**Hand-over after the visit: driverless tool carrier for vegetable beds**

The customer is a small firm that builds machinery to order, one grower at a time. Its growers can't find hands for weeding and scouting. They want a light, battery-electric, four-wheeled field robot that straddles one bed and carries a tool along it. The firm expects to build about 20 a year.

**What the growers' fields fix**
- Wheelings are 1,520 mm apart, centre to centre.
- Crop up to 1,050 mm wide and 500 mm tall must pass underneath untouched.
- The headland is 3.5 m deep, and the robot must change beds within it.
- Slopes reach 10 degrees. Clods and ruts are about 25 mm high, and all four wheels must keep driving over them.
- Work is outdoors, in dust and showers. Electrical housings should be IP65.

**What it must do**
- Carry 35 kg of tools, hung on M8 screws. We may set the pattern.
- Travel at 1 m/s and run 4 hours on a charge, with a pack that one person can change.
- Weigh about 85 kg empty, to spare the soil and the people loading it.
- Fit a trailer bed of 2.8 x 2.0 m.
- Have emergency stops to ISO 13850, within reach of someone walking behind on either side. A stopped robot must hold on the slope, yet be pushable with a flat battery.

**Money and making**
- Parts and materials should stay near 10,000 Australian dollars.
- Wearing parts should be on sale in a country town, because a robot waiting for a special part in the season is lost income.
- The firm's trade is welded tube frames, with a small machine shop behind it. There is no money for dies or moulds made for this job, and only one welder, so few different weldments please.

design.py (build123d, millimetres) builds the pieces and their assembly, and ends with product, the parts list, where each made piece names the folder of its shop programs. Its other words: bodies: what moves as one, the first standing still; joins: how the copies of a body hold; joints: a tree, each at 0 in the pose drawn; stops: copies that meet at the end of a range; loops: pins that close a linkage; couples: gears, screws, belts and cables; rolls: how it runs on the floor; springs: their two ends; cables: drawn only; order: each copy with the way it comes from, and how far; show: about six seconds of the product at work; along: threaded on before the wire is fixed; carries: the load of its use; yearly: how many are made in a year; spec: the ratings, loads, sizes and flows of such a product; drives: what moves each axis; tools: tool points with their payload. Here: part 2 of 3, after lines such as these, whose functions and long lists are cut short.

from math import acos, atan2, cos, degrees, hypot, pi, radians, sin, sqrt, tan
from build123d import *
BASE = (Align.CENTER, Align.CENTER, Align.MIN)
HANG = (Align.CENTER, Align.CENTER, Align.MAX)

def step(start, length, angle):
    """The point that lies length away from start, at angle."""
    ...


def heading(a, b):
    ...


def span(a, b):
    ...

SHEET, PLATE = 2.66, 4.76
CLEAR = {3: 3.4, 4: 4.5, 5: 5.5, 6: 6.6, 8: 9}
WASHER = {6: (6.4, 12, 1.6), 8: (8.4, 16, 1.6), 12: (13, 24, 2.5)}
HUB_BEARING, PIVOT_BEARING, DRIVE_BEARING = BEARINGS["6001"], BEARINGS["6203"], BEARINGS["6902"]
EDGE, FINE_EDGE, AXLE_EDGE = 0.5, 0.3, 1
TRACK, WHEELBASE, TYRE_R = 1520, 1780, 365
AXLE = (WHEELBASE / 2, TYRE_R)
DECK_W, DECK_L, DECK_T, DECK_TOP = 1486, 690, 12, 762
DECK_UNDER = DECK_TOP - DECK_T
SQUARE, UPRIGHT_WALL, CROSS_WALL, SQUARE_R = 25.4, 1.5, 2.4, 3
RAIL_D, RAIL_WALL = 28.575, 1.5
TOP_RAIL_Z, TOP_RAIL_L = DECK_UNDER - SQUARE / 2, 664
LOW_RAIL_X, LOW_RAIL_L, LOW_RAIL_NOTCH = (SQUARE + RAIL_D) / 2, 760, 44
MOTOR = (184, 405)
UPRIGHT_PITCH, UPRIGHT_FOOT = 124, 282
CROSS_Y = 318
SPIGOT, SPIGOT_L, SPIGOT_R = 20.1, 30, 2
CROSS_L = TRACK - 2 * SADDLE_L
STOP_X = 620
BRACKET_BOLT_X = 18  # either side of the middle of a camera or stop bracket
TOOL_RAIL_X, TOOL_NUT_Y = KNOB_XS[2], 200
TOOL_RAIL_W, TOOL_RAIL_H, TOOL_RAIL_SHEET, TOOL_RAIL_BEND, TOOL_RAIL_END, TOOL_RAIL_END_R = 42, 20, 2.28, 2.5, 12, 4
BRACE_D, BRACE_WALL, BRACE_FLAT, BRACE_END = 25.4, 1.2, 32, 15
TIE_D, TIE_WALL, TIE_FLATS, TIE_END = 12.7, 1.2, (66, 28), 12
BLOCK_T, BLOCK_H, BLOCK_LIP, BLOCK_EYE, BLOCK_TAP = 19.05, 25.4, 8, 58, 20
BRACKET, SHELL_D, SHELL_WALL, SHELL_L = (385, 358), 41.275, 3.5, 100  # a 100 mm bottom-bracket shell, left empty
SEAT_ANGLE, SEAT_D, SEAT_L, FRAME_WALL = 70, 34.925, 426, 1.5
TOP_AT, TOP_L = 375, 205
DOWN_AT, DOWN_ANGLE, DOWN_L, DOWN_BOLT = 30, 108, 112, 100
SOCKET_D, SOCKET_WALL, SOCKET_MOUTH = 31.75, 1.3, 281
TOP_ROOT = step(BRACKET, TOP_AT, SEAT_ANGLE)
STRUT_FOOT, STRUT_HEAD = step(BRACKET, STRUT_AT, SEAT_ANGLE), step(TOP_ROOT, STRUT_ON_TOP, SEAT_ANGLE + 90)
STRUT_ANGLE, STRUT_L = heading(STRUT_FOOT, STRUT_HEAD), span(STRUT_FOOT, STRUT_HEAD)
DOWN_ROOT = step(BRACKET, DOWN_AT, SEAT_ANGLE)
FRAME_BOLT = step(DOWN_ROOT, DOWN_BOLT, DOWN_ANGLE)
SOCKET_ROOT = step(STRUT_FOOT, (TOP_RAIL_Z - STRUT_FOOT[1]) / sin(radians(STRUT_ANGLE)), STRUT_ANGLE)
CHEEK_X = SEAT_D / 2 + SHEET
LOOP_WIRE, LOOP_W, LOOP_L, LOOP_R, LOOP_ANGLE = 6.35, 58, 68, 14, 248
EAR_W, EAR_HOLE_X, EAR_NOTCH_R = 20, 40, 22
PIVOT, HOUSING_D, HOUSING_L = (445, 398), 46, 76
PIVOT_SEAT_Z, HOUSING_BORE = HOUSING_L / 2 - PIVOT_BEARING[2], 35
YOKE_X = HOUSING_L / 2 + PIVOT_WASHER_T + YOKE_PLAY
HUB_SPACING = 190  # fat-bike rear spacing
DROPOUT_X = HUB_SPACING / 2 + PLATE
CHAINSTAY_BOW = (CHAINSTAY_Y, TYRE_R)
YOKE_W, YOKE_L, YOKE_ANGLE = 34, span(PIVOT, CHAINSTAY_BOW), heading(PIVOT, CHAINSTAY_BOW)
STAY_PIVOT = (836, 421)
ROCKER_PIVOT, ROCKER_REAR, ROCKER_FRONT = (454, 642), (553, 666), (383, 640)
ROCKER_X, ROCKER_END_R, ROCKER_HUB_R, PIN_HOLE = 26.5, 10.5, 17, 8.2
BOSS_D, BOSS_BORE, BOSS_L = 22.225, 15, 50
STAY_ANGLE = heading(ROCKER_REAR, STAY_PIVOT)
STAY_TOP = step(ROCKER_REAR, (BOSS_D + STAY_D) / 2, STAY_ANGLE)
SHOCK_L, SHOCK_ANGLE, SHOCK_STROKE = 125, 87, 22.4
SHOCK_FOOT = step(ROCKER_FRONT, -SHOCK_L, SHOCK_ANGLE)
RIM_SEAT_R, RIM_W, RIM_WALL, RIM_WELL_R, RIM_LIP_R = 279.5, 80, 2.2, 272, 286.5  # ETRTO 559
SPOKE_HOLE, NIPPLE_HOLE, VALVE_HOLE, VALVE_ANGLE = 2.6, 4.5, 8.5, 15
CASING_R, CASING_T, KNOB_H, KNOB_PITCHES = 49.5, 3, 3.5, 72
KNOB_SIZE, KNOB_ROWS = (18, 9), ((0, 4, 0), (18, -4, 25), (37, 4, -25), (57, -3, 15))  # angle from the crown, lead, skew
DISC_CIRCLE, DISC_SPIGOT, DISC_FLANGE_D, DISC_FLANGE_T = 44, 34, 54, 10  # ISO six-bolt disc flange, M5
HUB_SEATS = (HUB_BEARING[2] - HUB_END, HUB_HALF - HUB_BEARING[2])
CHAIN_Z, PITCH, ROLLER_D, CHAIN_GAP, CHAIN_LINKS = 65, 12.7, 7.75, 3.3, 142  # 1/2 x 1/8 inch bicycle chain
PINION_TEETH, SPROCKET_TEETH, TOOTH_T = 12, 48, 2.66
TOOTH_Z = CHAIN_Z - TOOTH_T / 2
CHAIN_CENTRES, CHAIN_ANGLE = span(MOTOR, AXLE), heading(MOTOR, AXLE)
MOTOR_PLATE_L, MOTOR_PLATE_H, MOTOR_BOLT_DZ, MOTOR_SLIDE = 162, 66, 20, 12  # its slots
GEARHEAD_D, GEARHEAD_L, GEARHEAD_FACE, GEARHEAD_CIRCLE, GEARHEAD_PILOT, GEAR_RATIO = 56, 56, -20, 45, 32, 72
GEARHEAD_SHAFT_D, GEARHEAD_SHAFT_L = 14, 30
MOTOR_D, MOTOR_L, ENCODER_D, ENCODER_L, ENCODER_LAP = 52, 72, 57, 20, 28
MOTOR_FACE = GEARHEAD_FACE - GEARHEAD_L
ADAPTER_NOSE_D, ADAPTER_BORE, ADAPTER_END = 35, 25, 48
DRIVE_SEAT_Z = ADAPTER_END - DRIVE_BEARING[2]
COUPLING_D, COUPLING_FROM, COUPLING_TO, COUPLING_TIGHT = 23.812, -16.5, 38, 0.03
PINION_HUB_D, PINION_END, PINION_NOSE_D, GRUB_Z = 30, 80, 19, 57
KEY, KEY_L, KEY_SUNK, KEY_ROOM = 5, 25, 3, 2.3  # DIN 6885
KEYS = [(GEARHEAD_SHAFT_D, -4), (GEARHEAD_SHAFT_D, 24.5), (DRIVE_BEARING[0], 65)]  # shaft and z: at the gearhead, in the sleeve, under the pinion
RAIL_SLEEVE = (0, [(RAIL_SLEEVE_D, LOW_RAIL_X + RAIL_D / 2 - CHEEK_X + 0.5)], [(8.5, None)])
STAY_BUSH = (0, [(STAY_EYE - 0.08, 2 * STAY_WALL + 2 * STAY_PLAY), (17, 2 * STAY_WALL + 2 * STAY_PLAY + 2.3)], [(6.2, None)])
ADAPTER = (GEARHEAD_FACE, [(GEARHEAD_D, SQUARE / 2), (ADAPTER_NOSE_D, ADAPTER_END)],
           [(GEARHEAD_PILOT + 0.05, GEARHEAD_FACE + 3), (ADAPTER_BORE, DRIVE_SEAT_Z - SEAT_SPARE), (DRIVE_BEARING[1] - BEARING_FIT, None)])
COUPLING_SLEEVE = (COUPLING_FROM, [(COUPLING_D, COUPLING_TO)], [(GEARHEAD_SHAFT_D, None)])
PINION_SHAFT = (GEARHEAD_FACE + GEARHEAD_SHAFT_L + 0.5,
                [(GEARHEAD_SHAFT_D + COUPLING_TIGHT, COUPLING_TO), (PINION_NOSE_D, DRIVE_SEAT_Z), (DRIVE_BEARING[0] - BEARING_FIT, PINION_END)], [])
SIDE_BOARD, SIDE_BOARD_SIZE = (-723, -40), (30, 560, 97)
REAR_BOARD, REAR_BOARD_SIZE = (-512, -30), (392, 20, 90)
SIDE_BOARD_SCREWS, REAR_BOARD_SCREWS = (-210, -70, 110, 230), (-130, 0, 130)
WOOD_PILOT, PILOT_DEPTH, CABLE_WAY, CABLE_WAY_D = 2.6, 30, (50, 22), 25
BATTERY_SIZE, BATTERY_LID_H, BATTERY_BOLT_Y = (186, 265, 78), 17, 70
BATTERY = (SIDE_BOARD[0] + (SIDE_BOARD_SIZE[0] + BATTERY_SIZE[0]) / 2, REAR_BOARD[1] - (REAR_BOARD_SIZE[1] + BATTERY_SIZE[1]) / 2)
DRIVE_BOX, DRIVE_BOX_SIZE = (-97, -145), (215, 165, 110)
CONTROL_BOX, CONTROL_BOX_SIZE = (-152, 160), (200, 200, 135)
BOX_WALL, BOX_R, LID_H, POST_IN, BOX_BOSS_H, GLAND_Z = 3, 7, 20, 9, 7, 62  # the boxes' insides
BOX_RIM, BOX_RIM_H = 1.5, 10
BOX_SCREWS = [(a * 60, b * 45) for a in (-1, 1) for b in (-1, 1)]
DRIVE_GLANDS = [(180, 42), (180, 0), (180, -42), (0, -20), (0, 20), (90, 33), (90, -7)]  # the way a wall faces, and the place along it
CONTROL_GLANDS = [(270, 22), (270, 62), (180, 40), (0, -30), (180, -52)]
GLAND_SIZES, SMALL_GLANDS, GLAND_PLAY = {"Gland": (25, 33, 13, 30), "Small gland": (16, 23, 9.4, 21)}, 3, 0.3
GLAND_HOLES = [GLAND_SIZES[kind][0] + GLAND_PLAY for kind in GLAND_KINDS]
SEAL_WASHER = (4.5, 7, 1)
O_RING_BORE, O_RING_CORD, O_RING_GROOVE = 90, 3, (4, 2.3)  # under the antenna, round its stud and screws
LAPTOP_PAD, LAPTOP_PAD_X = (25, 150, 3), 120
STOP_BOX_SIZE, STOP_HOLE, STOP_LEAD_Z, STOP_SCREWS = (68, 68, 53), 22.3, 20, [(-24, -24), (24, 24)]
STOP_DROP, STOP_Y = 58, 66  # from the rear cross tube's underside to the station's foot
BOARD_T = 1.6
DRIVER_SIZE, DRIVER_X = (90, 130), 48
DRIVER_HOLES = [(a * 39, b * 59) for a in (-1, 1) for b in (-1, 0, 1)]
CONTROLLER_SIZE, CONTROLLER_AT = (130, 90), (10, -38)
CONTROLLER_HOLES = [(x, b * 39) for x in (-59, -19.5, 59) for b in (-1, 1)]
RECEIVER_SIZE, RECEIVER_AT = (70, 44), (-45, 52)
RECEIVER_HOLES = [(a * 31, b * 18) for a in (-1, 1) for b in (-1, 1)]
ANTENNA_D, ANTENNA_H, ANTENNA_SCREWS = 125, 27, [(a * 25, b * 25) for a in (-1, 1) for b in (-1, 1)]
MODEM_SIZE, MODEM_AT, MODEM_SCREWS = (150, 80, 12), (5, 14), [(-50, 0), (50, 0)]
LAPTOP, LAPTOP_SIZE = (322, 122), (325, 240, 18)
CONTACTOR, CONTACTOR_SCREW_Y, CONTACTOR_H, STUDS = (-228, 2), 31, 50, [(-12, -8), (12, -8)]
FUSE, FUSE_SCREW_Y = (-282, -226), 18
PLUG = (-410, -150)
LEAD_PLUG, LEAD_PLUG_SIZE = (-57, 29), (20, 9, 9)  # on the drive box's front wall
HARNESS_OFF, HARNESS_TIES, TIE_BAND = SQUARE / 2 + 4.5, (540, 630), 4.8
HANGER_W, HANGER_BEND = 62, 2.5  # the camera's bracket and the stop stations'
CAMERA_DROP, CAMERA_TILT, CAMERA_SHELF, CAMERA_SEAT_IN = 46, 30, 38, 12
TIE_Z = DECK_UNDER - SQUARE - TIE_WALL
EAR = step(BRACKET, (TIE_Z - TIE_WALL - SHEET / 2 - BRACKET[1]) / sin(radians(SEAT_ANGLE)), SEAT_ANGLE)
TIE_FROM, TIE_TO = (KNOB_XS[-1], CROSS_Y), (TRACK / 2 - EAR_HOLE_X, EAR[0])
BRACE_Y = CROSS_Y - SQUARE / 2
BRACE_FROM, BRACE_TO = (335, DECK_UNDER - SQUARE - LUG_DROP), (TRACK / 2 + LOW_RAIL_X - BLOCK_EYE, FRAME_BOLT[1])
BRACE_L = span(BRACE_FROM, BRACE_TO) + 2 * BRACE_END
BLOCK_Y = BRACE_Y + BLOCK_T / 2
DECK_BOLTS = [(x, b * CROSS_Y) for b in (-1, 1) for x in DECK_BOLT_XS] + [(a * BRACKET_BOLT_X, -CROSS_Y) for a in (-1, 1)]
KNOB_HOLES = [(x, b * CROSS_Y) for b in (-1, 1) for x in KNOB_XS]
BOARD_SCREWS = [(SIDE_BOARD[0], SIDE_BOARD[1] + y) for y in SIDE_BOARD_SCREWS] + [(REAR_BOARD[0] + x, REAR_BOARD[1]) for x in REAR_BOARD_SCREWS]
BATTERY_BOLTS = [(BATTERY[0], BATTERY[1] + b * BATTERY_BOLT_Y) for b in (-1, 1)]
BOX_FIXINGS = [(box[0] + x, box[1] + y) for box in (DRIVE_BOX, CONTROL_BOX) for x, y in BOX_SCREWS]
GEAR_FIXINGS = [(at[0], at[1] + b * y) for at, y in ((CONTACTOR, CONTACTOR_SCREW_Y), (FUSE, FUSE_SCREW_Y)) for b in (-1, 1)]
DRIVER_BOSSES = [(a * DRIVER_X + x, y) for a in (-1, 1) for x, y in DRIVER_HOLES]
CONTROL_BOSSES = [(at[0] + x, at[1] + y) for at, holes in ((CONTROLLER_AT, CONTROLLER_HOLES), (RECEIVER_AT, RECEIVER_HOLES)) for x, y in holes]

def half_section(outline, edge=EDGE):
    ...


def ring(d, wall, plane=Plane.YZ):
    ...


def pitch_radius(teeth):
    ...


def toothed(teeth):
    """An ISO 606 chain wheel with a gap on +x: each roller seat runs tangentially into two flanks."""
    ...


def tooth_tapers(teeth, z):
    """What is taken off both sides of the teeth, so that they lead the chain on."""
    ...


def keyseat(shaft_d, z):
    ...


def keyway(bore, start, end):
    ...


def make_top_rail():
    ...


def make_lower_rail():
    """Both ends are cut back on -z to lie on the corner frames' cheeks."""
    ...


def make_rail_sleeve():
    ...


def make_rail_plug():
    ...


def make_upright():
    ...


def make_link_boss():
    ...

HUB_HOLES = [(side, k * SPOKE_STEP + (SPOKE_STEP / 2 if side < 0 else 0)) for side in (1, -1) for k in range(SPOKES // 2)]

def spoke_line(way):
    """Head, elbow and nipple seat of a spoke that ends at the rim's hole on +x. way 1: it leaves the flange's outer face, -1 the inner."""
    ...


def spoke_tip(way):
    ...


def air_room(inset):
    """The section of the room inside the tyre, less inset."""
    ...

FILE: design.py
def make_tyre():
    """One pitch of casing with its chevron of knobs, repeated all round."""
    middle, bead, turn = TYRE_R - KNOB_H - CASING_R, RIM_W / 2 - 2.5, 360 / KNOB_PITCHES
    shoulder = step((middle, 0), CASING_R, 116)
    side = [shoulder, (RIM_LIP_R + 0.5, bead), (RIM_SEAT_R, bead)]
    with BuildPart() as pitch:
        with BuildSketch(Plane.XZ):
            with BuildLine():
                Polyline(*side, *[(r, -z) for r, z in reversed(side)])
                ThreePointArc(shoulder, (middle + CASING_R, 0), (shoulder[0], -shoulder[1]))
            make_face()
        revolve(axis=Axis.Z, revolution_arc=turn)
        revolve(air_room(0), Axis.Z, mode=Mode.SUBTRACT)
        for angle, lead, skew in KNOB_ROWS:
            for a in (1, -1) if angle else (1,):
                with Locations(Rot(0, 0, turn / 2) * Pos(middle, lead) * Rot(0, a * angle, 0) * Pos(CASING_R + KNOB_H, 0) * Rot(a * skew, 0, 0)):
                    Box(KNOB_H + 1.5, *KNOB_SIZE, align=(Align.MAX, Align.CENTER, Align.CENTER))
    skin = pitch.faces().sort_by(lambda face: abs(heading((0, 0), tuple(face.center())) - turn / 2))[:-2]
    return Solid(Shell([face.rotate(Axis.Z, k * turn) for k in range(KNOB_PITCHES) for face in skin]))


def make_inner_tube():
    with BuildPart() as tube:
        revolve(air_room(0.1), Axis.Z)
        revolve(air_room(1), Axis.Z, mode=Mode.SUBTRACT)
        with Locations(Rot(0, 0, VALVE_ANGLE) * Pos(RIM_SEAT_R + 0.6, 0) * Rot(0, -90, 0)):
            Cylinder(4, 36, align=BASE)
    return tube.part


def sprocket_outline():
    teeth = toothed(SPROCKET_TEETH)
    with BuildSketch() as outline:
        add(teeth)
        Circle((DISC_SPIGOT + 0.2) / 2, mode=Mode.SUBTRACT)
        with PolarLocations(DISC_CIRCLE / 2, 6):
            Circle(5.3 / 2, mode=Mode.SUBTRACT)
    return outline.sketch


def make_wheel_sprocket():
    outline, tapers = sprocket_outline(), tooth_tapers(SPROCKET_TEETH, 0)
    with BuildPart() as sprocket:
        extrude(outline, TOOTH_T, dir=(0, 0, 1))
        revolve(tapers, Axis.Z, mode=Mode.SUBTRACT)
    return sprocket.part


def make_bearing_inner(bore, outside, width, shoulder):
    with BuildPart() as inner:
        extrude(ring(shoulder, (shoulder - bore) / 2, Plane.XY), width)
    return inner.part


def make_bearing_outer(bore, outside, width, shoulder):
    with BuildPart() as outer:
        revolve(half_section((0, [(outside, width)], [(shoulder + 0.5, None)]), 0.3), Axis.Z)
    return outer.part


# ================================================================ drive
def make_motor_plate():
    """Its slots set the chain's tension."""
    with BuildPart() as plate:
        with BuildSketch():
            RectangleRounded(MOTOR_PLATE_L, MOTOR_PLATE_H, 6)
            Circle((ADAPTER_NOSE_D + 0.3) / 2, mode=Mode.SUBTRACT)
            with PolarLocations(GEARHEAD_CIRCLE / 2, 4, 45):
                Circle(5.3 / 2, mode=Mode.SUBTRACT)
            with GridLocations(UPRIGHT_PITCH, 2 * MOTOR_BOLT_DZ, 2, 2):
                SlotCenterToCenter(MOTOR_SLIDE, CLEAR[6], mode=Mode.SUBTRACT)
        extrude(amount=PLATE)
    return plate.part


def make_motor_adapter():
    with BuildPart() as adapter:
        revolve(half_section(ADAPTER), Axis.Z)
        with PolarLocations(GEARHEAD_CIRCLE / 2, 4, 45):
            Hole(CLEAR[5] / 2)
    return adapter.part


def make_coupling_sleeve():
    with BuildPart() as sleeve:
        revolve(half_section(COUPLING_SLEEVE), Axis.Z)
        keyway(GEARHEAD_SHAFT_D, COUPLING_FROM, COUPLING_TO)
    return sleeve.part


def make_pinion_shaft():
    seats = [keyseat(*key) for key in KEYS[1:]]
    with BuildPart() as shaft:
        revolve(half_section(PINION_SHAFT), Axis.Z)
        for seat in seats:
            extrude(seat, KEY, mode=Mode.SUBTRACT)
    return shaft.part


PINION_BORE = DRIVE_BEARING[0] + 0.02
PINION_HUB = (ADAPTER_END, [(PINION_NOSE_D, ADAPTER_END + 1.5), (PINION_HUB_D, PINION_END)], [(PINION_BORE, None)])


def make_pinion():
    teeth, tapers = toothed(PINION_TEETH), tooth_tapers(PINION_TEETH, TOOTH_Z)
    with BuildPart() as pinion:
        with BuildSketch(Plane.XY.offset(TOOTH_Z)):
            add(teeth, rotation=180)
            Circle(PINION_HUB_D / 2 - 1, mode=Mode.SUBTRACT)
        extrude(amount=TOOTH_T)
        revolve(tapers, Axis.Z, mode=Mode.SUBTRACT)
        revolve(half_section(PINION_HUB, FINE_EDGE), Axis.Z)
        keyway(PINION_BORE, ADAPTER_END, PINION_END)
        with Locations(Plane((0, 0, GRUB_Z), z_dir=(1, 0, 0))):
            Cylinder(2.5, PINION_HUB_D, align=BASE, mode=Mode.SUBTRACT)  # M5
    return pinion.part


def make_key():
    with BuildPart() as key:
        with BuildSketch(Plane.YZ):
            SlotOverall(KEY_L, KEY, rotation=90)
        extrude(amount=KEY)
    return key.part


def make_chain():
    """The pinion is at the origin and the sprocket on +x."""
    # Straight-sided plates, two taut runs, and no joining link
    on_sprocket = [step((CHAIN_CENTRES, 0), pitch_radius(SPROCKET_TEETH), k * 360 / SPROCKET_TEETH) for k in range(SPROCKET_TEETH // 4 + 2)]
    on_pinion = [step((0, 0), pitch_radius(PINION_TEETH), 180 - k * 360 / PINION_TEETH) for k in range(PINION_TEETH // 4, -1, -1)]
    free = CHAIN_LINKS // 2 + 2 - len(on_sprocket) - len(on_pinion)
    start, end = on_sprocket[-1], on_pinion[0]
    upper = on_sprocket + [step(start, k * span(start, end) / free, heading(start, end)) for k in range(1, free)] + on_pinion
    pins = upper + [(x, -y) for x, y in upper[-2:0:-1]]
    links = [Pos((a[0] + b[0]) / 2, (a[1] + b[1]) / 2) * Rot(0, 0, heading(a, b)) for a, b in zip(pins, pins[1:] + pins[:1])]
    with BuildPart() as inner_link:
        with Locations((-PITCH / 2, 0), (PITCH / 2, 0)):
            Cylinder(ROLLER_D / 2, CHAIN_GAP)
        with BuildSketch(Plane.XY.offset(CHAIN_GAP / 2), Plane.XY.offset(-CHAIN_GAP / 2 - 1)):
            SlotCenterToCenter(PITCH, 9.6)
        extrude(amount=1)
    with BuildPart() as outer_plate:
        with BuildSketch(Plane.XY.offset(-0.5)):
            SlotCenterToCenter(PITCH, 8.4)
        extrude(amount=1)
    inner = [place * inner_link.solid() for place in links[::2]]
    outer = [place * Pos(0, 0, a * (CHAIN_GAP / 2 + 1.5)) * outer_plate.solid() for place in links[1::2] for a in (-1, 1)]
    return inner[0].fuse(*inner[1:], *outer, glue=True)


def make_gearhead_case():
    """Three planetary stages run in the ring gear."""
    with BuildPart() as case:
        revolve(half_section((MOTOR_FACE, [(MOTOR_D + 1, MOTOR_FACE + 17), (GEARHEAD_D - 1.5, MOTOR_FACE + 19), (GEARHEAD_D, GEARHEAD_FACE),
                                           (GEARHEAD_PILOT, GEARHEAD_FACE + 2.5)],
                              [(8.2, MOTOR_FACE + 8), (44, GEARHEAD_FACE - 16), (GEARHEAD_SHAFT_D + 0.04, None)])), Axis.Z)
        with Locations((0, 0, GEARHEAD_FACE)), PolarLocations(GEARHEAD_CIRCLE / 2, 4, 45):
            Hole(2.5, 12)  # M5
    return case.part


def make_gearhead_output():
    seat = keyseat(*KEYS[0])
    with BuildPart() as output:
        revolve(half_section((MOTOR_FACE + 8.1, [(42, GEARHEAD_FACE - 16.1), (GEARHEAD_SHAFT_D - 0.02, GEARHEAD_FACE + GEARHEAD_SHAFT_L)], [])), Axis.Z)
        with Locations((0, 0, MOTOR_FACE)):
            Cylinder(4.5, 20, align=BASE, mode=Mode.SUBTRACT)
        extrude(seat, KEY, mode=Mode.SUBTRACT)
    return output.part


def make_motor_stator():
    back = MOTOR_FACE - MOTOR_L
    with BuildPart() as stator:
        revolve(half_section((back, [(MOTOR_D, MOTOR_FACE)], [(6.05, back + 7), (37, MOTOR_FACE - 7), (6.05, None)]), 1), Axis.Z)
        with Locations((MOTOR_D / 2 - 2, 0, MOTOR_FACE - 12)):
            Box(8, 14, 14)  # keyed two-pole socket
    return stator.part


def make_motor_rotor():
    """Encoder magnet, shaft, commutator, armature and sun pinion."""
    back = MOTOR_FACE - MOTOR_L
    with BuildPart() as rotor:
        revolve(half_section((back - 10, [(18, back - 6), (6, back + 7.1), (16, back + 19), (36, MOTOR_FACE - 12), (10, MOTOR_FACE - 7.1),
                                          (6, MOTOR_FACE + 9), (8, MOTOR_FACE + 19)], []), 0.3), Axis.Z)
    return rotor.part


def make_encoder():
    """The cover that holds encoder and spring brake, drawn over the motor's back."""
    back = MOTOR_FACE - MOTOR_L
    with BuildPart() as encoder:
        with Locations((0, 0, back + ENCODER_LAP)):
            Cylinder(ENCODER_D / 2, ENCODER_L + ENCODER_LAP, align=HANG)
        fillet(encoder.edges().sort_by(Axis.Z)[0], 4)
        with Locations((0, 0, back)):
            Cylinder(MOTOR_D / 2, ENCODER_LAP, align=BASE, mode=Mode.SUBTRACT)
            Cylinder(MOTOR_D / 2 - 3, ENCODER_L - 7, align=HANG, mode=Mode.SUBTRACT)
        with Locations((ENCODER_D / 2 + 1, 0, back - ENCODER_L / 2)):
            Box(5, 12, 7)  # socket
        # Turned a quarter round, this lever holds the brake off, so that the robot can be pushed without power
        with Locations(Plane((0, -ENCODER_D / 2 + 1, back - ENCODER_L / 2), x_dir=(0, 0, 1), z_dir=(0, -1, 0))):
            Cylinder(4, 6, align=BASE)
            with Locations((12, 0, 6)):
                Box(36, 9, 3, align=BASE)
    return encoder.part


# ================================================================ deck
def make_deck():
    with BuildPart() as deck:
        with BuildSketch():
            RectangleRounded(DECK_W, DECK_L, 4)
        extrude(amount=-DECK_T)
        with Locations(*KNOB_HOLES):
            Hole(CLEAR[8] / 2)
        with Locations(*DECK_BOLTS, *BATTERY_BOLTS):
            Hole(CLEAR[6] / 2)
        with Locations(*BOX_FIXINGS, *GEAR_FIXINGS):
            Hole(WOOD_PILOT / 2)
        with Locations(*[Pos(x, y, -DECK_T) * Rot(180, 0, 0) for x, y in BOARD_SCREWS]):
            CounterSinkHole(CLEAR[4] / 2, 4, counter_sink_angle=90)
    return deck.part


def make_side_upstand():
    with BuildPart() as board:
        Box(*SIDE_BOARD_SIZE, align=BASE)
        with Locations(*[(0, y) for y in SIDE_BOARD_SCREWS]):
            Cylinder(WOOD_PILOT / 2, PILOT_DEPTH, align=BASE, mode=Mode.SUBTRACT)
        with Locations(Pos(0, *CABLE_WAY) * Rot(0, 90, 0)):
            Hole(CABLE_WAY_D / 2)
    return board.part


def make_rear_upstand():
    with BuildPart() as board:
        Box(*REAR_BOARD_SIZE, align=BASE)
        with Locations(*[(x, 0) for x in REAR_BOARD_SCREWS]):
            Cylinder(WOOD_PILOT / 2, PILOT_DEPTH, align=BASE, mode=Mode.SUBTRACT)
    return board.part


# A bracket's middle line, (y, z) from the underside of the cross tube: flange, web, and the shelf that the camera or stop station sits on.
HANGER_FLANGE = [(-14, -SHEET / 2), (20, -SHEET / 2)]
CAMERA_LINE = HANGER_FLANGE + [(20, -CAMERA_DROP), step((20, -CAMERA_DROP), CAMERA_SHELF, CAMERA_TILT - 90)]
CAMERA_SEAT = Plane((0, *step(step(CAMERA_LINE[2], CAMERA_SHELF - CAMERA_SEAT_IN, CAMERA_TILT - 90), SHEET / 2, CAMERA_TILT + 180)),
                    x_dir=(1, 0, 0), z_dir=(0, *step((0, 0), 1, CAMERA_TILT + 180)))
CAMERA_SCREWS = [(-22.5, 0), (22.5, 0)]  # two M3, 45 apart, as on the camera's back
STOP_LINE = HANGER_FLANGE + [(y, -STOP_DROP - SHEET / 2) for y in (20, STOP_Y + STOP_BOX_SIZE[1] / 2)]


def hanger(line, seat, screws, d):
    with BuildPart() as bracket:
        with BuildSketch(Plane.YZ):
            with BuildLine():
                FilletPolyline(*line, radius=HANGER_BEND + SHEET / 2)
            trace(line_width=SHEET)
        extrude(amount=HANGER_W / 2, both=True)
        with Locations((-BRACKET_BOLT_X, 0), (BRACKET_BOLT_X, 0)):
            Hole(CLEAR[6] / 2, 2 * SHEET)
        with Locations(seat), Locations(*screws):
            Hole(CLEAR[d] / 2, 2 * SHEET)
    return bracket.part


def make_camera_bracket():
    return hanger(CAMERA_LINE, CAMERA_SEAT, CAMERA_SCREWS, 3)


def make_stop_bracket():
    return hanger(STOP_LINE, (0, STOP_Y, -STOP_DROP), STOP_SCREWS, 4)


def make_camera():
    with BuildPart() as camera:
        with BuildSketch():
            SlotOverall(90, 25)
        extrude(amount=25)
        fillet(camera.edges().group_by(Axis.Z)[-1], 2)
        with Locations(*[(x, 0, 25) for x in (-30, -10, 20, 33)]):
            Hole(4, 1)
        with Locations(*CAMERA_SCREWS):
            Cylinder(1.5, 6, align=BASE, mode=Mode.SUBTRACT)
    return camera.part


def make_knob():
    with BuildPart() as knob:
        Cone(21, 25, 11, align=BASE)
        with BuildSketch(Plane.XY.offset(11)) as star:
            Circle(32)
            with PolarLocations(37, 7):
                Circle(9, mode=Mode.SUBTRACT)
            fillet(star.vertices(), 4)
        extrude(amount=14)
        chamfer(knob.faces().sort_by(Axis.Z)[-1].edges(), 2.5)
        Cylinder(4, 52, align=HANG)
    return knob.part


def make_battery():
    w, l, h = BATTERY_SIZE
    with BuildPart() as battery:
        Box(w, l, h, align=BASE)
        fillet(battery.edges(), 6)
        with Locations((0, 0, h)), GridLocations(1, 48, 1, 4):
            Box(w - 24, 7, 4, mode=Mode.SUBTRACT)
        with BuildSketch(Plane.XY.offset(h - BATTERY_LID_H)):  # the lid's seam
            Rectangle(w + 2, l + 2)
            RectangleRounded(w - 2, l - 2, 5, mode=Mode.SUBTRACT)
        extrude(amount=1.5, mode=Mode.SUBTRACT)
        with Locations((0, -l / 2, h / 2 - 3)):
            Box(w - 36, 3, 36, mode=Mode.SUBTRACT)
            with GridLocations(w - 22, 1, 2, 1):
                Box(6, 5, 44, mode=Mode.SUBTRACT)
        with Locations(*[(w / 2, y, h - 22) for y in (-40, -20)]):
            Cylinder(6, 12, rotation=(0, 90, 0))
        with Locations((0, -BATTERY_BOLT_Y), (0, BATTERY_BOLT_Y)):
            Cylinder(3, 10, align=BASE, mode=Mode.SUBTRACT)
    return battery.part


def on_wall(size, facing, along_wall, z=GLAND_Z):
    """A place on the outside of a box's wall, with z pointing out."""
    return Rot(0, 0, facing) * Pos(size[facing // 90 % 2] / 2, along_wall, z) * Rot(0, 90, 0)


def posts(size):
    return [(a * (size[0] / 2 - POST_IN), b * (size[1] / 2 - POST_IN)) for a in (-1, 1) for b in (-1, 1)]


def enclosure(size, bosses, openings):
    w, l, h = size[0], size[1], size[2] - LID_H
    with BuildPart() as box:
        with BuildSketch():
            RectangleRounded(w, l, BOX_R)
        extrude(amount=h)
        with BuildSketch(Plane.XY.offset(h)):
            RectangleRounded(w + 2 * BOX_RIM, l + 2 * BOX_RIM, BOX_R + BOX_RIM)
        extrude(amount=-BOX_RIM_H)
        with BuildSketch(Plane.XY.offset(BOX_WALL)):
            Rectangle(w - 2 * BOX_WALL, l - 2 * BOX_WALL)
            with Locations(*posts(size)):
                Rectangle(12, 12, mode=Mode.SUBTRACT)
        extrude(amount=h, mode=Mode.SUBTRACT)
        with Locations(*[(x, y, BOX_WALL) for x, y in bosses]):
            Cylinder(3.75, BOX_BOSS_H, align=BASE)
            Cylinder(1.5, BOX_BOSS_H, align=BASE, mode=Mode.SUBTRACT)
        with Locations(*[(x, y, h) for x, y in posts(size)]):
            Hole(2, 14)
        with Locations(*[(x, y, BOX_WALL) for x, y in BOX_SCREWS]):
            Hole(CLEAR[4] / 2, BOX_WALL)
        for place, d in openings:
            with Locations(place):
                Hole(d / 2, BOX_WALL)
    return box.part


def enclosure_lid(size, holes):
    w, l, _ = size
    with BuildPart() as lid:
        with BuildSketch():
            RectangleRounded(w, l, BOX_R)
        extrude(amount=LID_H)
        fillet(lid.edges().group_by(Axis.Z)[-1], 2.5)
        chamfer(lid.edges().group_by(Axis.Z)[0], 1)
        with BuildSketch():
            Rectangle(w - 2 * BOX_WALL, l - 2 * BOX_WALL)
            with Locations(*posts(size)):
                Rectangle(14, 14, mode=Mode.SUBTRACT)
        extrude(amount=LID_H - BOX_WALL, mode=Mode.SUBTRACT)
        with Locations(*[(x, y, LID_H) for x, y in posts(size)]):
            CounterBoreHole(CLEAR[4] / 2, 4.25, 5)
        for (x, y), d in holes:
            with Locations((x, y)):
                Hole(d / 2)
    return lid.part


def make_drive_box():
    return enclosure(DRIVE_BOX_SIZE, DRIVER_BOSSES, [(on_wall(DRIVE_BOX_SIZE, *gland), d) for gland, d in zip(DRIVE_GLANDS, GLAND_HOLES)])


def make_drive_lid():
    return enclosure_lid(DRIVE_BOX_SIZE, [((MODEM_AT[0] + x, MODEM_AT[1] + y), CLEAR[4]) for x, y in MODEM_SCREWS])


def make_control_box():
    holes = GLAND_HOLES[len(DRIVE_GLANDS):]
    return enclosure(CONTROL_BOX_SIZE, CONTROL_BOSSES, [(on_wall(CONTROL_BOX_SIZE, *gland), d) for gland, d in zip(CONTROL_GLANDS, holes)])


def make_control_lid():
    return enclosure_lid(CONTROL_BOX_SIZE, [(at, CLEAR[4]) for at in ANTENNA_SCREWS] + [((0, 0), 12)])


def bare_board(size, holes):
    with BuildPart() as board:
        with BuildSketch():
            Rectangle(*size)
            with Locations(*holes):
                Circle(1.6, mode=Mode.SUBTRACT)
        extrude(amount=BOARD_T)
    return board.part


def make_driver_board():
    return bare_board(DRIVER_SIZE, DRIVER_HOLES)


def make_controller_board():
    return bare_board(CONTROLLER_SIZE, CONTROLLER_HOLES)


def make_receiver():
    board = bare_board(RECEIVER_SIZE, RECEIVER_HOLES)
    with BuildPart() as receiver:
        add(board)
        with Locations((0, 0, BOARD_T)):
            Box(22, 17, 3, align=BASE)
            with Locations((24, 0)):
                Cylinder(3.2, 9, align=BASE)
            with Locations((0, -16)):
                Box(17, 6, 7, align=BASE)
    return receiver.part


def make_antenna():
    with BuildPart() as antenna:
        Cylinder(ANTENNA_D / 2, ANTENNA_H, align=BASE)
        fillet(antenna.edges().group_by(Axis.Z)[-1], 5)
        Cylinder(5, 12, align=HANG)
        with Locations(*ANTENNA_SCREWS):
            Cylinder(2, 10, align=BASE, mode=Mode.SUBTRACT)
        width, depth = O_RING_GROOVE
        extrude(ring(O_RING_BORE + O_RING_CORD + width, width, Plane.XY), depth, mode=Mode.SUBTRACT)
    return antenna.part


def make_antenna_seal():
    with BuildPart() as seal:
        Torus((O_RING_BORE + O_RING_CORD) / 2, O_RING_CORD / 2)
    return seal.part


def make_sealing_washer():
    bore, outside, thick = SEAL_WASHER
    with BuildPart() as washer:
        extrude(ring(outside, (outside - bore) / 2, Plane.XY), thick)
    return washer.part


def make_laptop_pad():
    with BuildPart() as pad:
        Box(*LAPTOP_PAD, align=BASE)
    return pad.part


def make_modem():
    with BuildPart() as modem:
        with BuildSketch():
            RectangleRounded(*MODEM_SIZE[:2], 8)
        extrude(amount=MODEM_SIZE[2])
        fillet(modem.edges().group_by(Axis.Z)[-1], 2)
        with Locations(*MODEM_SCREWS):
            Cylinder(2, 9, align=BASE, mode=Mode.SUBTRACT)
    return modem.part


def make_laptop():
    w, l, h = LAPTOP_SIZE
    with BuildPart() as laptop:
        for z, height, inset in ((0, 11, 0), (11, 1, 2), (12, h - 12, 0)):
            with BuildSketch(Plane.XY.offset(z)):
                RectangleRounded(w - 2 * inset, l - 2 * inset, 10 - inset)
            extrude(amount=height)
        fillet(laptop.edges().group_by(Axis.Z)[-1], 3)
        chamfer(laptop.edges().group_by(Axis.Z)[0], 4)
    return laptop.part


def make_contactor():
    with BuildPart() as contactor:
        with BuildSketch():
            RectangleRounded(46, 2 * CONTACTOR_SCREW_Y + 14, 6)
        extrude(amount=BOX_WALL)
        with BuildSketch():
            RectangleRounded(46, 46, 4)
        extrude(amount=CONTACTOR_H)
        with Locations(*[(x, y, CONTACTOR_H) for x, y in STUDS]):
            Cylinder(4, 8, align=BASE)  # load terminals
        with Locations((0, 14, CONTACTOR_H)):
            Box(14, 7, 6, align=BASE)  # coil plug
        with Locations((0, -CONTACTOR_SCREW_Y), (0, CONTACTOR_SCREW_Y)):
            Hole(CLEAR[4] / 2)
    return contactor.part


def make_terminal_boot():
    """Covers a stud of the contactor and the lugs on it; its neck closes on the leads"""
    with BuildPart() as boot:
        revolve(half_section((0, [(18, 11), (12, 18)], [(7.75, 8), (9.5, None)])), Axis.Z)
    return boot.part


def make_fuse_holder():
    with BuildPart() as holder:
        with BuildSketch():
            RectangleRounded(20, 2 * FUSE_SCREW_Y + 12, 4)
        extrude(amount=BOX_WALL)
        with BuildSketch():
            RectangleRounded(56, 24, 5)
        extrude(amount=24)
        fillet(holder.edges().group_by(Axis.Z)[-1], 3)
        with Locations((0, -FUSE_SCREW_Y), (0, FUSE_SCREW_Y)):
            Hole(CLEAR[4] / 2)
    return holder.part


def make_battery_plug():
    with BuildPart() as plug:
        Box(52, 22, 11, align=BASE)
        chamfer(plug.edges().filter_by(Axis.X).group_by(Axis.Y)[0], 2.5)
        with Locations((0, 0, 11)), GridLocations(8, 1, 5, 1):
            Box(2, 22, 1.2, mode=Mode.SUBTRACT)
    return plug.part


def make_stop_box():
    """Base and lid of a stop station, with the gland for its lead on +x."""
    w, l, h = STOP_BOX_SIZE
    with BuildPart() as box:
        with BuildSketch():
            RectangleRounded(w, l, BOX_R)
        extrude(amount=h)
        fillet(box.edges().group_by(Axis.Z)[-1], 2.5)
        with BuildSketch(Plane.XY.offset(h - LID_H)):
            Rectangle(w + 2, l + 2)
            RectangleRounded(w - 1.6, l - 1.6, BOX_R - 0.8, mode=Mode.SUBTRACT)
        extrude(amount=1, mode=Mode.SUBTRACT)
        with BuildSketch(Plane.XY.offset(BOX_WALL)):
            RectangleRounded(w - 2 * BOX_WALL, l - 2 * BOX_WALL, BOX_R - BOX_WALL)
        extrude(amount=h - 2 * BOX_WALL, mode=Mode.SUBTRACT)
        with Locations(*STOP_SCREWS):
            Cylinder(5, 13, align=BASE)
            Cylinder(2, 11, align=BASE, mode=Mode.SUBTRACT)
        with Locations((0, 0, h)):
            Hole(STOP_HOLE / 2, BOX_WALL)
        with Locations(on_wall(STOP_BOX_SIZE, 0, 0, STOP_LEAD_Z)):
            Cylinder(8, 16, align=BASE)
            Cylinder(2.5, 32, mode=Mode.SUBTRACT)
    return box.part


def make_stop_button():
    with BuildPart() as button:
        revolve(half_section((-14, [(22, 0), (30, 10), (18, 18), (40, 30)], []), 1), Axis.Z)
        fillet(button.edges().group_by(Axis.Z)[-1], 1)
    return button.part


def make_stop_contact():
    """The button's fixing collar with its two normally closed contacts."""
    with BuildPart() as block:
        Box(30, 40, 42, align=HANG)
        Hole(11, 13)
    return block.part


def make_gland(kind):
    """Opens in two halves round leads that have their plugs on; the plugs pass the box's hole and the nut."""
    # Its split insert has a hole for each lead; one bore is drawn
    thread_d, body, bore, _ = GLAND_SIZES[kind]
    with BuildPart() as gland:
        revolve(half_section((-10, [(thread_d, 0), (body, 14), (thread_d - 1, 17)], [(bore, None)])), Axis.Z)
    return gland.part


def make_gland_nut(kind):
    thread_d, _, _, flats = GLAND_SIZES[kind]
    with BuildPart() as nut:
        with BuildSketch():
            RegularPolygon(flats / 2, 6, major_radius=False)
            Circle(thread_d / 2, mode=Mode.SUBTRACT)
        extrude(amount=5)
    return nut.part


def make_cable_tie():
    """Round an upright and the three leads that run down its side."""
    with BuildPart() as tie:
        with BuildSketch() as loop:
            RectangleRounded(SQUARE + 2, SQUARE + 2, SQUARE_R + 1)
            with Locations((HARNESS_OFF, 0)):
                RectangleRounded(11, 11, 3)
            RectangleRounded(SQUARE, SQUARE, SQUARE_R, mode=Mode.SUBTRACT)
            with Locations((HARNESS_OFF, 0)):
                RectangleRounded(9, 9, 2, mode=Mode.SUBTRACT)
            with Locations((0, SQUARE / 2 + 2.5)):
                Rectangle(6, 4)
        extrude(amount=TIE_BAND)
    return tie.part


def make_round_tie(d):
    with BuildPart() as tie:
        with BuildSketch():
            Circle(d / 2 + 1)
            with Locations((0, -d / 2 - 2.5)):
                Rectangle(6, 4)
            Circle(d / 2, mode=Mode.SUBTRACT)
        extrude(amount=TIE_BAND / 2, both=True)
    return tie.part


def make_lead_plug():
    length, width, height = LEAD_PLUG_SIZE
    with BuildPart() as plug:
        Box(length, width, height)
        chamfer(plug.edges().filter_by(Axis.X), 1.5)
        with Locations((0, -width / 2)):
            Box(1, 1, height, mode=Mode.SUBTRACT)
    return plug.part


# ================================================================ standard fasteners
def shank(d, length):
    Cylinder(d / 2, length, align=HANG)


def hex_socket(across_flats, top, depth):
    with BuildSketch(Plane.XY.offset(top)) as socket:
        RegularPolygon(across_flats / 2, 6, major_radius=False)
    extrude(socket.sketch, -depth, mode=Mode.SUBTRACT)


def make_cap_screw(d, length):
    head, key = {3: (5.5, 2.5), 4: (7, 3), 5: (8.5, 4), 6: (10, 5), 8: (13, 6), 12: (18, 10)}[d]
    with BuildPart() as screw:
        Cylinder(head / 2, d, align=BASE)
        chamfer(screw.edges().sort_by(Axis.Z)[-1], d / 10)
        shank(d, length)
        hex_socket(key, d, 0.55 * d)
    return screw.part


def make_button_screw(d, length):
    head, high, key = {5: (9.5, 2.75, 3), 6: (10.5, 3.3, 4), 8: (14, 4.4, 5)}[d]
    with BuildPart() as screw:
        with BuildSketch(Plane.XZ):
            with BuildLine():
                Polyline((0.62 * key, high), (0, high), (0, 0), (head / 2, 0), (head / 2, 0.15 * high))
                RadiusArc((0.62 * key, high), (head / 2, 0.15 * high), 0.6 * head)
            make_face()
        revolve(axis=Axis.Z)
        shank(d, length)
        hex_socket(key, high, 0.6 * high)
    return screw.part


def make_grub_screw(d, length):
    with BuildPart() as screw:
        shank(d, length)
        chamfer(screw.edges().sort_by(Axis.Z)[0], 0.6)
        hex_socket(d / 2, 0, 0.4 * length)
    return screw.part


def make_wood_screw(length):
    with BuildPart() as screw:
        with BuildSketch(Plane.XZ):
            Polygon((0, 0), (0, -length), (0.15, -length), (2, 4.8 - length), (2, -2), (4, 0), align=None)
        revolve(axis=Axis.Z)
        Box(4, 0.9, 3, mode=Mode.SUBTRACT)
        Box(0.9, 4, 3, mode=Mode.SUBTRACT)
    return screw.part


def make_tapping_screw(length):
    with BuildPart() as screw:
        with BuildSketch(Plane.XZ):
            Polygon((0, 3.1), (0, -length), (0.4, -length), (1.95, 3.1 - length), (1.95, 0), (3.75, 0), (3.75, 1.8), (2.4, 3.1), align=None)
        revolve(axis=Axis.Z)
        with Locations((0, 0, 3.1)):
            Box(4, 0.9, 3, mode=Mode.SUBTRACT)
            Box(0.9, 4, 3, mode=Mode.SUBTRACT)
    return screw.part

def make_nut(d):
    """Nylon-insert nut."""
    flats, high, collar = {6: (10, 5.2, 1.8), 8: (13, 6.8, 2.4), 12: (18, 10.8, 3.6)}[d]
    with BuildPart() as nut:
        with BuildSketch():
            RegularPolygon(flats / 2, 6, major_radius=False)
        extrude(amount=high)
        with Locations((0, 0, high)):
            Cone(0.47 * flats, 0.4 * flats, collar, align=BASE)
        Hole(d / 2)
    return nut.part


def make_washer(d):
    bore, outside, thick = WASHER[d]
    with BuildPart() as washer:
        extrude(ring(outside, (outside - bore) / 2, Plane.XY), thick)
    return washer.part


def make_weld_nut():
    with BuildPart() as nut:  # M8; its pilot and projections are left off
        with BuildSketch():
            RegularPolygon(7, 6, major_radius=False)
            Circle(4, mode=Mode.SUBTRACT)
        extrude(amount=6.5)
    return nut.part


def make_thumb_screw(d, length):
    with BuildPart() as screw:
        revolve(half_section((0, [(2 * d, 10), (4 * d, 15)], [])), Axis.Z)
        shank(d, length)
    return screw.part


# ================================================================ where every copy goes
QUARTERS = [(-1, -1), (1, -1), (-1, 1), (1, 1)]
NAMES = ["front left", "front right", "rear left", "rear right"]
CORNERS = [Pos(a * TRACK / 2, 0) * Rot(0, 0, 90 - 90 * b) for a, b in QUARTERS]  # +y away from the robot's middle
SIDES = [Pos(a * TRACK / 2, 0) * Rot(0, 0, 90 - 90 * a) for a in (-1, 1)]  # +x outward
HERE, OVER = Location(), Rot(180, 0, 0)


def up(z):
    return Pos(0, 0, z)


def across(at, x=0, way=1, turn=0):
    """Through the point at of the side view, with z along x."""
    return Plane((x, *at), x_dir=(0, *step((0, 0), 1, turn)), z_dir=(way, 0, 0)).location


def along(at, angle):
    """From the point at of the side view, with x along a tube that runs at angle."""
    return Plane((0, *at), x_dir=(0, *step((0, 0), 1, angle)), z_dir=(0, *step((0, 0), 1, angle + 90))).location


def outward(at, turn=0):
    """At each corner, in the wheel's plane, with z pointing out of the robot."""
    return [corner * across(at, 0, a * b, turn) for corner, (a, b) in zip(CORNERS, QUARTERS)]


def inward(x, at):
    """At each corner, with x pointing into the robot and y up."""
    return [Plane((a * (TRACK / 2 + x), b * at[0], at[1]), x_dir=(-a, 0, 0), z_dir=(0, a, 0)).location for a, b in QUARTERS]


def endways(at, y):
    """At each corner, through the point (x, z), with z pointing along the row toward the robot's middle and y up."""
    return [Plane((a * at[0], b * y, at[1]), x_dir=(b, 0, 0), z_dir=(0, -b, 0)).location for a, b in QUARTERS]


def between(start, end, from_end, flat_on):
    """At each corner, a flat-ended tube from hole to hole, its flats square to flat_on."""
    ends = [(Vector(a * start[0], b * start[1], start[2]), Vector(a * end[0], b * end[1], end[2])) for a, b in QUARTERS]
    return [Plane(p, x_dir=q - p, z_dir=(q - p).cross(Vector(flat_on))).location * Pos(-from_end, 0) for p, q in ends]


def each(frames, *places):
    return [frame * place for frame in frames for place in places]


def both(z):
    return up(z), OVER * up(z)


def plates(at, x, thickness, turn=0):
    return across(at, x, turn=turn), across(at, -x - thickness, turn=turn)


def level(points, z, turn=HERE):
    return [Pos(x, y, z) * turn for x, y in points]


def round_of(d, count, z, start=0):
    return [Rot(0, 0, start + k * 360 / count) * Pos(d / 2, 0, z) for k in range(count)]


WHEELS, DRIVES, CHAINS, MOTORS = outward(AXLE, CHAIN_ANGLE), outward(MOTOR), outward(MOTOR, CHAIN_ANGLE), outward(MOTOR, 90)
PIVOTS, STAY_PIVOTS, SHOCK_FEET, FRAME_BOLTS = outward(PIVOT), outward(STAY_PIVOT), outward(SHOCK_FOOT), outward(FRAME_BOLT)
LINKS = [frame for pair in zip(outward(ROCKER_PIVOT), outward(ROCKER_REAR)) for frame in pair]
ROCKER_PINS = [frame for three in zip(outward(ROCKER_PIVOT), outward(ROCKER_REAR), outward(ROCKER_FRONT)) for frame in three]
SHOCKS = each(CORNERS, Plane((0, *SHOCK_FOOT), x_dir=(1, 0, 0), z_dir=(0, *step((0, 0), 1, SHOCK_ANGLE))).location)
SADDLES = inward(0, (CROSS_Y, TOP_RAIL_Z))
EARS = each(inward(0, (EAR[0], EAR[1] - SHEET / 2)), Rot(-90, 0, 0))
UPRIGHT_YS = (MOTOR[0] - UPRIGHT_PITCH / 2, MOTOR[0] + UPRIGHT_PITCH / 2)
PLATE_BOLTS = [(a * UPRIGHT_PITCH / 2, b * MOTOR_BOLT_DZ) for a, b in QUARTERS]
LACING = [(Rot(0, 0, angle) * (HERE if side > 0 else OVER), 1 - 2 * (k % 2)) for k, (side, angle) in enumerate(HUB_HOLES)]
NIPPLE_SEATS = {way: Plane(spoke_line(way)[2], z_dir=spoke_tip(way)[1]).location for way in (1, -1)}
BRACES = between(*[(x, BRACE_Y - BRACE_WALL, z) for x, z in (BRACE_FROM, BRACE_TO)], BRACE_END, (0, 1, 0))
TUBE_UNDER = DECK_UNDER - SQUARE
ON_DRIVE_BOX, ON_CONTROL_BOX = Pos(*DRIVE_BOX, DECK_TOP), Pos(*CONTROL_BOX, DECK_TOP)
BOARD_Z = BOX_WALL + BOX_BOSS_H
BOXES = ((ON_DRIVE_BOX, DRIVE_BOX_SIZE), (ON_CONTROL_BOX, CONTROL_BOX_SIZE))
ON_CAMERA = Pos(0, -CROSS_Y, TUBE_UNDER) * CAMERA_SEAT.location
ON_MODEM = ON_DRIVE_BOX * Pos(*MODEM_AT, DRIVE_BOX_SIZE[2])
ON_ANTENNA = ON_CONTROL_BOX * up(CONTROL_BOX_SIZE[2])
STOP_BRACKETS = [Pos(a * STOP_X, CROSS_Y, TUBE_UNDER) for a in (-1, 1)]
ON_STOPS = [bracket * Pos(0, STOP_Y, -STOP_DROP) * Rot(0, 0, turn) for bracket, turn in zip(STOP_BRACKETS, (0, 180))]
TOOL_RAILS = [Pos(a * TOOL_RAIL_X, 0, TUBE_UNDER) for a in (-1, 1)]
HUB_BEARINGS = each(WHEELS, up(HUB_SEATS[1]), up(HUB_SEATS[0]) * OVER)
GLANDS = (each([ON_DRIVE_BOX], *[on_wall(DRIVE_BOX_SIZE, *gland) for gland in DRIVE_GLANDS])
          + each([ON_CONTROL_BOX], *[on_wall(CONTROL_BOX_SIZE, *gland) for gland in CONTROL_GLANDS]))

PLACES = {
    "Top rail": each(SIDES, across((0, TOP_RAIL_Z))),
    "Lower rail": each(SIDES, across((0, FRAME_BOLT[1]), LOW_RAIL_X)),
    "Upright": [corner * along((y, TOP_RAIL_Z), -90) * Rot(90 - 90 * a * b, 0, 0) for corner, (a, b) in zip(CORNERS, QUARTERS) for y in UPRIGHT_YS],
    "Rail plug": outward((CROSS_Y, TOP_RAIL_Z)) + each(outward((BLOCK_Y, FRAME_BOLT[1])), up(LOW_RAIL_X)),
    "Rail sleeve": each(FRAME_BOLTS, up(CHEEK_X)),
    "Frame bolt": each(FRAME_BOLTS, up(CHEEK_X + RAIL_SLEEVE[1][0][1])),
    "Frame nut": each(FRAME_BOLTS, OVER * up(CHEEK_X)),
    "Cross tube": level([(0, -CROSS_Y), (0, CROSS_Y)], TOP_RAIL_Z),
    "Upright sleeve": each(DRIVES, *level(PLATE_BOLTS, -SQUARE / 2)),
    "Small crush sleeve": level(DECK_BOLTS, TUBE_UNDER + CROSS_WALL),
    "Large crush sleeve": level(KNOB_HOLES, TUBE_UNDER + CROSS_WALL),
    "Brace lug": endways(BRACE_FROM, BRACE_Y + PLATE),
    "Tube saddle": SADDLES,
    "Saddle bolt": each(outward((CROSS_Y, TOP_RAIL_Z)), up(SOCKET_D / 2)),
    "Spigot bolt": endways(((CROSS_L - SPIGOT_L) / 2, TOP_RAIL_Z), BRACE_Y),
    "Spigot nut": each(endways(((CROSS_L - SPIGOT_L) / 2, TOP_RAIL_Z), BRACE_Y + SQUARE), OVER),
    "Brace block": inward(LOW_RAIL_X, (BLOCK_Y, FRAME_BOLT[1])),
    "Block bolt": each(outward((BLOCK_Y, FRAME_BOLT[1])), up(LOW_RAIL_X + RAIL_D / 2)),
    "Brace": BRACES,
    "Upper brace bolt": endways(BRACE_FROM, BRACE_Y - 2 * BRACE_WALL),
    "Lower brace bolt": endways(BRACE_TO, BRACE_Y - 2 * BRACE_WALL),
    "Brace nut": each(endways(BRACE_FROM, BRACE_Y + PLATE) + endways(BRACE_TO, BRACE_Y + BLOCK_T), OVER),
    "Tie rod": between((*TIE_FROM, TIE_Z), (*TIE_TO, TIE_Z), TIE_END, (0, 0, 1)),
    "Tie bolt": each(EARS, Pos(EAR_HOLE_X, 0, SHEET + 2 * TIE_WALL)),
    "Tie nut": each(EARS, Pos(EAR_HOLE_X, 0) * OVER),
    "Tool rail": TOOL_RAILS,
    "Tool nut": each(TOOL_RAILS, Pos(0, -TOOL_NUT_Y), Pos(0, TOOL_NUT_Y)),
    # corner frames
    "Bracket shell": each(CORNERS, across(BRACKET)),
    "Seat tube": each(CORNERS, along(BRACKET, SEAT_ANGLE) * Rot(90, 0, 0)),
    "Down tube": each(CORNERS, along(DOWN_ROOT, DOWN_ANGLE)),
    "Frame spacer": FRAME_BOLTS,
    "Frame strut": each(CORNERS, along(STRUT_FOOT, STRUT_ANGLE)),
    "Top tube": each(CORNERS, along(TOP_ROOT, SEAT_ANGLE + 90)),
    "Rail socket": each(CORNERS, along(SOCKET_ROOT, 180)),
    "Cheek": each(CORNERS, *plates(BRACKET, SEAT_D / 2, SHEET)),
    "Pivot housing": PIVOTS,
    "Frame boss": LINKS[::2],
    "Tie ear": EARS,
    "Stand loop": each(CORNERS, along(step(BRACKET, SHELL_D / 2, LOOP_ANGLE), LOOP_ANGLE)),
    "Seat collar": each(CORNERS, along(step(BRACKET, SEAT_L, SEAT_ANGLE), SEAT_ANGLE) * Rot(0, 90, 0) * Rot(0, 0, 90)),
    "Seat tube cap": each(CORNERS, along(step(BRACKET, SEAT_L, SEAT_ANGLE), SEAT_ANGLE) * Rot(0, 90, 0)),
    "Top tube cap": each(CORNERS, along(step(TOP_ROOT, TOP_L, SEAT_ANGLE + 90), SEAT_ANGLE + 90) * Rot(0, 90, 0)),
    "Down tube cap": each(CORNERS, along(step(DOWN_ROOT, DOWN_L, DOWN_ANGLE), DOWN_ANGLE) * Rot(0, 90, 0)),
    # suspension
    "Pivot bearing inner": each(PIVOTS, *both(PIVOT_SEAT_Z)),
    "Pivot bearing outer": each(PIVOTS, *both(PIVOT_SEAT_Z)),
    "Pivot shaft": PIVOTS,
    "Pivot washer": each(PIVOTS, *both(HOUSING_L / 2)),
    "Pivot screw": each(PIVOTS, up(YOKE_X + PLATE)),
    "Pivot nut": each(PIVOTS, OVER * up(YOKE_X + PLATE)),
    "Chainstay": each(CORNERS, along(CHAINSTAY_BOW, 0)),
    "Yoke plate": each(CORNERS, *plates(PIVOT, YOKE_X, PLATE, YOKE_ANGLE)),
    "Dropout": each(CORNERS, *plates(AXLE, HUB_SPACING / 2, PLATE)),
    "Seat stay": each(CORNERS, along(STAY_TOP, STAY_ANGLE)),
    "Stay boss": LINKS[1::2],
    "Stay bush": each(STAY_PIVOTS, *both(DROPOUT_X)),
    "Stay bolt": each(STAY_PIVOTS, *both(DROPOUT_X + STAY_BUSH[1][-1][1])),
    "Stay nut": each(STAY_PIVOTS, *[place * OVER for place in both(HUB_SPACING / 2)]),
    "Link bush": each(LINKS, *both(BOSS_L / 2)),
    "Link sleeve": LINKS,
    "Rocker": each(CORNERS, *plates(ROCKER_PIVOT, ROCKER_X, SHEET)),
    "Rocker bolt": each(ROCKER_PINS, up(ROCKER_X + SHEET)),
    "Rocker nut": each(ROCKER_PINS, OVER * up(ROCKER_X + SHEET)),
    "Shock body": SHOCKS,
    "Shock rod": SHOCKS,
    "Shock spring": SHOCKS,
    "Upper shock spacer": each(ROCKER_PINS[2::3], HERE, OVER),
    "Lower shock spacer": each(SHOCK_FEET, HERE, OVER),
    "Shock bolt": each(SHOCK_FEET, up(CHEEK_X)),
    "Shock nut": each(SHOCK_FEET, OVER * up(CHEEK_X)),
    # wheels
    "Hub": WHEELS,
    "Hub bearing inner": HUB_BEARINGS,
    "Hub bearing outer": HUB_BEARINGS,
    "Axle": WHEELS,
    "Axle spacer": WHEELS,
    "Freewheel spacer": each(WHEELS, OVER),
    "Axle washer": each(WHEELS, *both(DROPOUT_X)),
    "Axle nut": each(WHEELS, *both(DROPOUT_X + WASHER[12][2])),
    "Outer spoke": each(WHEELS, *[place for place, way in LACING if way > 0]),
    "Inner spoke": each(WHEELS, *[place for place, way in LACING if way < 0]),
    "Nipple": each(WHEELS, *[place * NIPPLE_SEATS[way] for place, way in LACING]),
    "Rim": WHEELS,
    "Rim tape": WHEELS,
    "Inner tube": WHEELS,
    "Tyre": WHEELS,
    "Wheel sprocket": each(WHEELS, up(TOOTH_Z)),
    "Sprocket screw": each(WHEELS, *round_of(DISC_CIRCLE, 6, TOOTH_Z + TOOTH_T)),
    # drives
    "Gearhead case": MOTORS,
    "Gearhead output": CHAINS,
    "Motor stator": MOTORS,
    "Motor rotor": MOTORS,
    "Encoder": MOTORS,
    "Pinion shaft": CHAINS,
    "Coupling sleeve": CHAINS,
    "Motor adapter": DRIVES,
    "Drive bearing inner": each(DRIVES, up(DRIVE_SEAT_Z)),
    "Drive bearing outer": each(DRIVES, up(DRIVE_SEAT_Z)),
    "Motor plate": each(DRIVES, up(SQUARE / 2)),
    "Adapter screw": each(DRIVES, *round_of(GEARHEAD_CIRCLE, 4, SQUARE / 2 + PLATE, 45)),
    "Key": each(CHAINS, *[Pos(d / 2 - KEY_SUNK, 0, z) for d, z in KEYS]),
    "Pinion": CHAINS,
    "Grub screw": each(CHAINS, up(GRUB_Z) * Rot(0, 90, 0) * up(DRIVE_BEARING[0] / 2 - KEY_SUNK + KEY + 6)),
    "Plate washer": each(DRIVES, *level(PLATE_BOLTS, SQUARE / 2 + PLATE)),
    "Plate bolt": each(DRIVES, *level(PLATE_BOLTS, SQUARE / 2 + PLATE + WASHER[6][2])),
    "Plate nut": each(DRIVES, *level(PLATE_BOLTS, -SQUARE / 2, OVER)),
    "Chain": each(CHAINS, up(CHAIN_Z)),
    "Cable tie": each(CORNERS, *[Pos(0, UPRIGHT_YS[0], z) * Rot(0, 0, -90) for z in HARNESS_TIES]),
    "Rail tie": endways((TRACK / 2, TOP_RAIL_Z), MOTOR[0]) + endways((TRACK / 2 + LOW_RAIL_X, FRAME_BOLT[1]), MOTOR[0]),
    "Brace tie": [BRACES[0] * Pos(BRACE_L / 2, 0) * Rot(0, 90, 0)],
    # deck
    "Deck": [up(DECK_TOP)],
    "Side upstand": level([SIDE_BOARD], DECK_TOP),
    "Rear upstand": level([REAR_BOARD], DECK_TOP),
    "Upstand screw": level(BOARD_SCREWS, DECK_UNDER, OVER),
    "Knob": level(KNOB_HOLES[:4], DECK_TOP),
    "Rear deck washer": level(KNOB_HOLES[4:], DECK_TOP),
    "Rear deck bolt": level(KNOB_HOLES[4:], DECK_TOP + WASHER[8][2]),
    "Knob nut": [Pos(x, y, TUBE_UNDER - (2 * TIE_WALL if abs(x) == TIE_FROM[0] else TOOL_RAIL_SHEET)) * OVER for x, y in KNOB_HOLES],
    "Deck washer": level(DECK_BOLTS, DECK_TOP),
    "Deck bolt": level(DECK_BOLTS, DECK_TOP + WASHER[6][2]),
    "Deck nut": level(DECK_BOLTS[:4], TUBE_UNDER, OVER) + level(DECK_BOLTS[4:], TUBE_UNDER - SHEET, OVER),
    "Camera bracket": [Pos(0, -CROSS_Y, TUBE_UNDER)],
    "Camera": [ON_CAMERA],
    "Camera screw": each([ON_CAMERA], *level(CAMERA_SCREWS, -SHEET, OVER)),
    "Battery": level([BATTERY], DECK_TOP),
    "Battery washer": level(BATTERY_BOLTS, DECK_UNDER, OVER),
    "Battery bolt": level(BATTERY_BOLTS, DECK_UNDER - WASHER[6][2], OVER),
    "Battery plug": level([PLUG], DECK_TOP),
    "Fuse holder": level([FUSE], DECK_TOP),
    "Lead plug": [ON_DRIVE_BOX * Pos(LEAD_PLUG[0], -(DRIVE_BOX_SIZE[1] + LEAD_PLUG_SIZE[1]) / 2, LEAD_PLUG[1])],
    "Contactor": level([CONTACTOR], DECK_TOP),
    "Terminal boot": each(level([CONTACTOR], DECK_TOP), *level(STUDS, CONTACTOR_H)),
    "Drive box": [ON_DRIVE_BOX],
    "Control box": [ON_CONTROL_BOX],
    "Sealing washer": level(BOX_FIXINGS, DECK_TOP + BOX_WALL) + each([ON_MODEM], *level(MODEM_SCREWS, -BOX_WALL, OVER)),
    "Fixing screw": level(BOX_FIXINGS, DECK_TOP + BOX_WALL + SEAL_WASHER[2]) + level(GEAR_FIXINGS, DECK_TOP + BOX_WALL),
    "Gland": GLANDS[:-SMALL_GLANDS],
    "Gland nut": each(GLANDS[:-SMALL_GLANDS], OVER * up(BOX_WALL)),
    "Small gland": GLANDS[-SMALL_GLANDS:],
    "Small gland nut": each(GLANDS[-SMALL_GLANDS:], OVER * up(BOX_WALL)),
    "Driver board": each([ON_DRIVE_BOX], *[Rot(0, 0, turn) * Pos(DRIVER_X, 0, BOARD_Z) for turn in (180, 0)]),
    "Controller board": [ON_CONTROL_BOX * Pos(*CONTROLLER_AT, BOARD_Z)],
    "Satellite receiver": [ON_CONTROL_BOX * Pos(*RECEIVER_AT, BOARD_Z)],
    "Board screw": each([ON_DRIVE_BOX], *level(DRIVER_BOSSES, BOARD_Z + BOARD_T)) + each([ON_CONTROL_BOX], *level(CONTROL_BOSSES, BOARD_Z + BOARD_T)),
    "Stop bracket": STOP_BRACKETS,
    "Stop box": ON_STOPS,
    "Stop button": each(ON_STOPS, up(STOP_BOX_SIZE[2])),
    "Stop contact": each(ON_STOPS, up(STOP_BOX_SIZE[2] - BOX_WALL)),
    "Stop screw": each(ON_STOPS, *level(STOP_SCREWS, -SHEET, OVER)),
    "Drive lid": [ON_DRIVE_BOX * up(DRIVE_BOX_SIZE[2] - LID_H)],
    "Control lid": [ON_CONTROL_BOX * up(CONTROL_BOX_SIZE[2] - LID_H)],
    "Lid screw": [box * place for box, size in BOXES for place in level(posts(size), size[2] - 5)],
    "Radio modem": [ON_MODEM],
    "Antenna seal": [ON_ANTENNA * up(O_RING_GROOVE[1] / 2)],
    "Antenna": [ON_ANTENNA],
    "Aerial screw": each([ON_MODEM], *level(MODEM_SCREWS, -BOX_WALL - SEAL_WASHER[2], OVER)) + each([ON_ANTENNA], *level(ANTENNA_SCREWS, -BOX_WALL, OVER)),
    "Laptop pad": level([(LAPTOP[0] + a * LAPTOP_PAD_X, LAPTOP[1]) for a in (-1, 1)], DECK_TOP),
    "Laptop": level([LAPTOP], DECK_TOP + LAPTOP_PAD[2]),
}


def placed(name, piece):
    return [place * piece for place in PLACES[name]]


if __name__ == "__main__":
    nut6, nut8, washer6, boss = make_nut(6), make_nut(8), make_washer(6), make_link_boss()
    weld_nut, nut12 = make_weld_nut(), make_nut(12)
    assembly = Compound(children=[
        *placed("Top rail", make_top_rail()),  # Top rail
        *placed("Lower rail", make_lower_rail()),  # Lower rail
        *placed("Upright", make_upright()),  # Upright
        *placed("Rail plug", make_rail_plug()),  # Rail plug
        *placed("Rail sleeve", make_rail_sleeve()),  # Rail sleeve
        *placed("Frame bolt", make_cap_screw(8, 75)),  # Frame bolt
        *placed("Frame nut", nut8),  # Frame nut
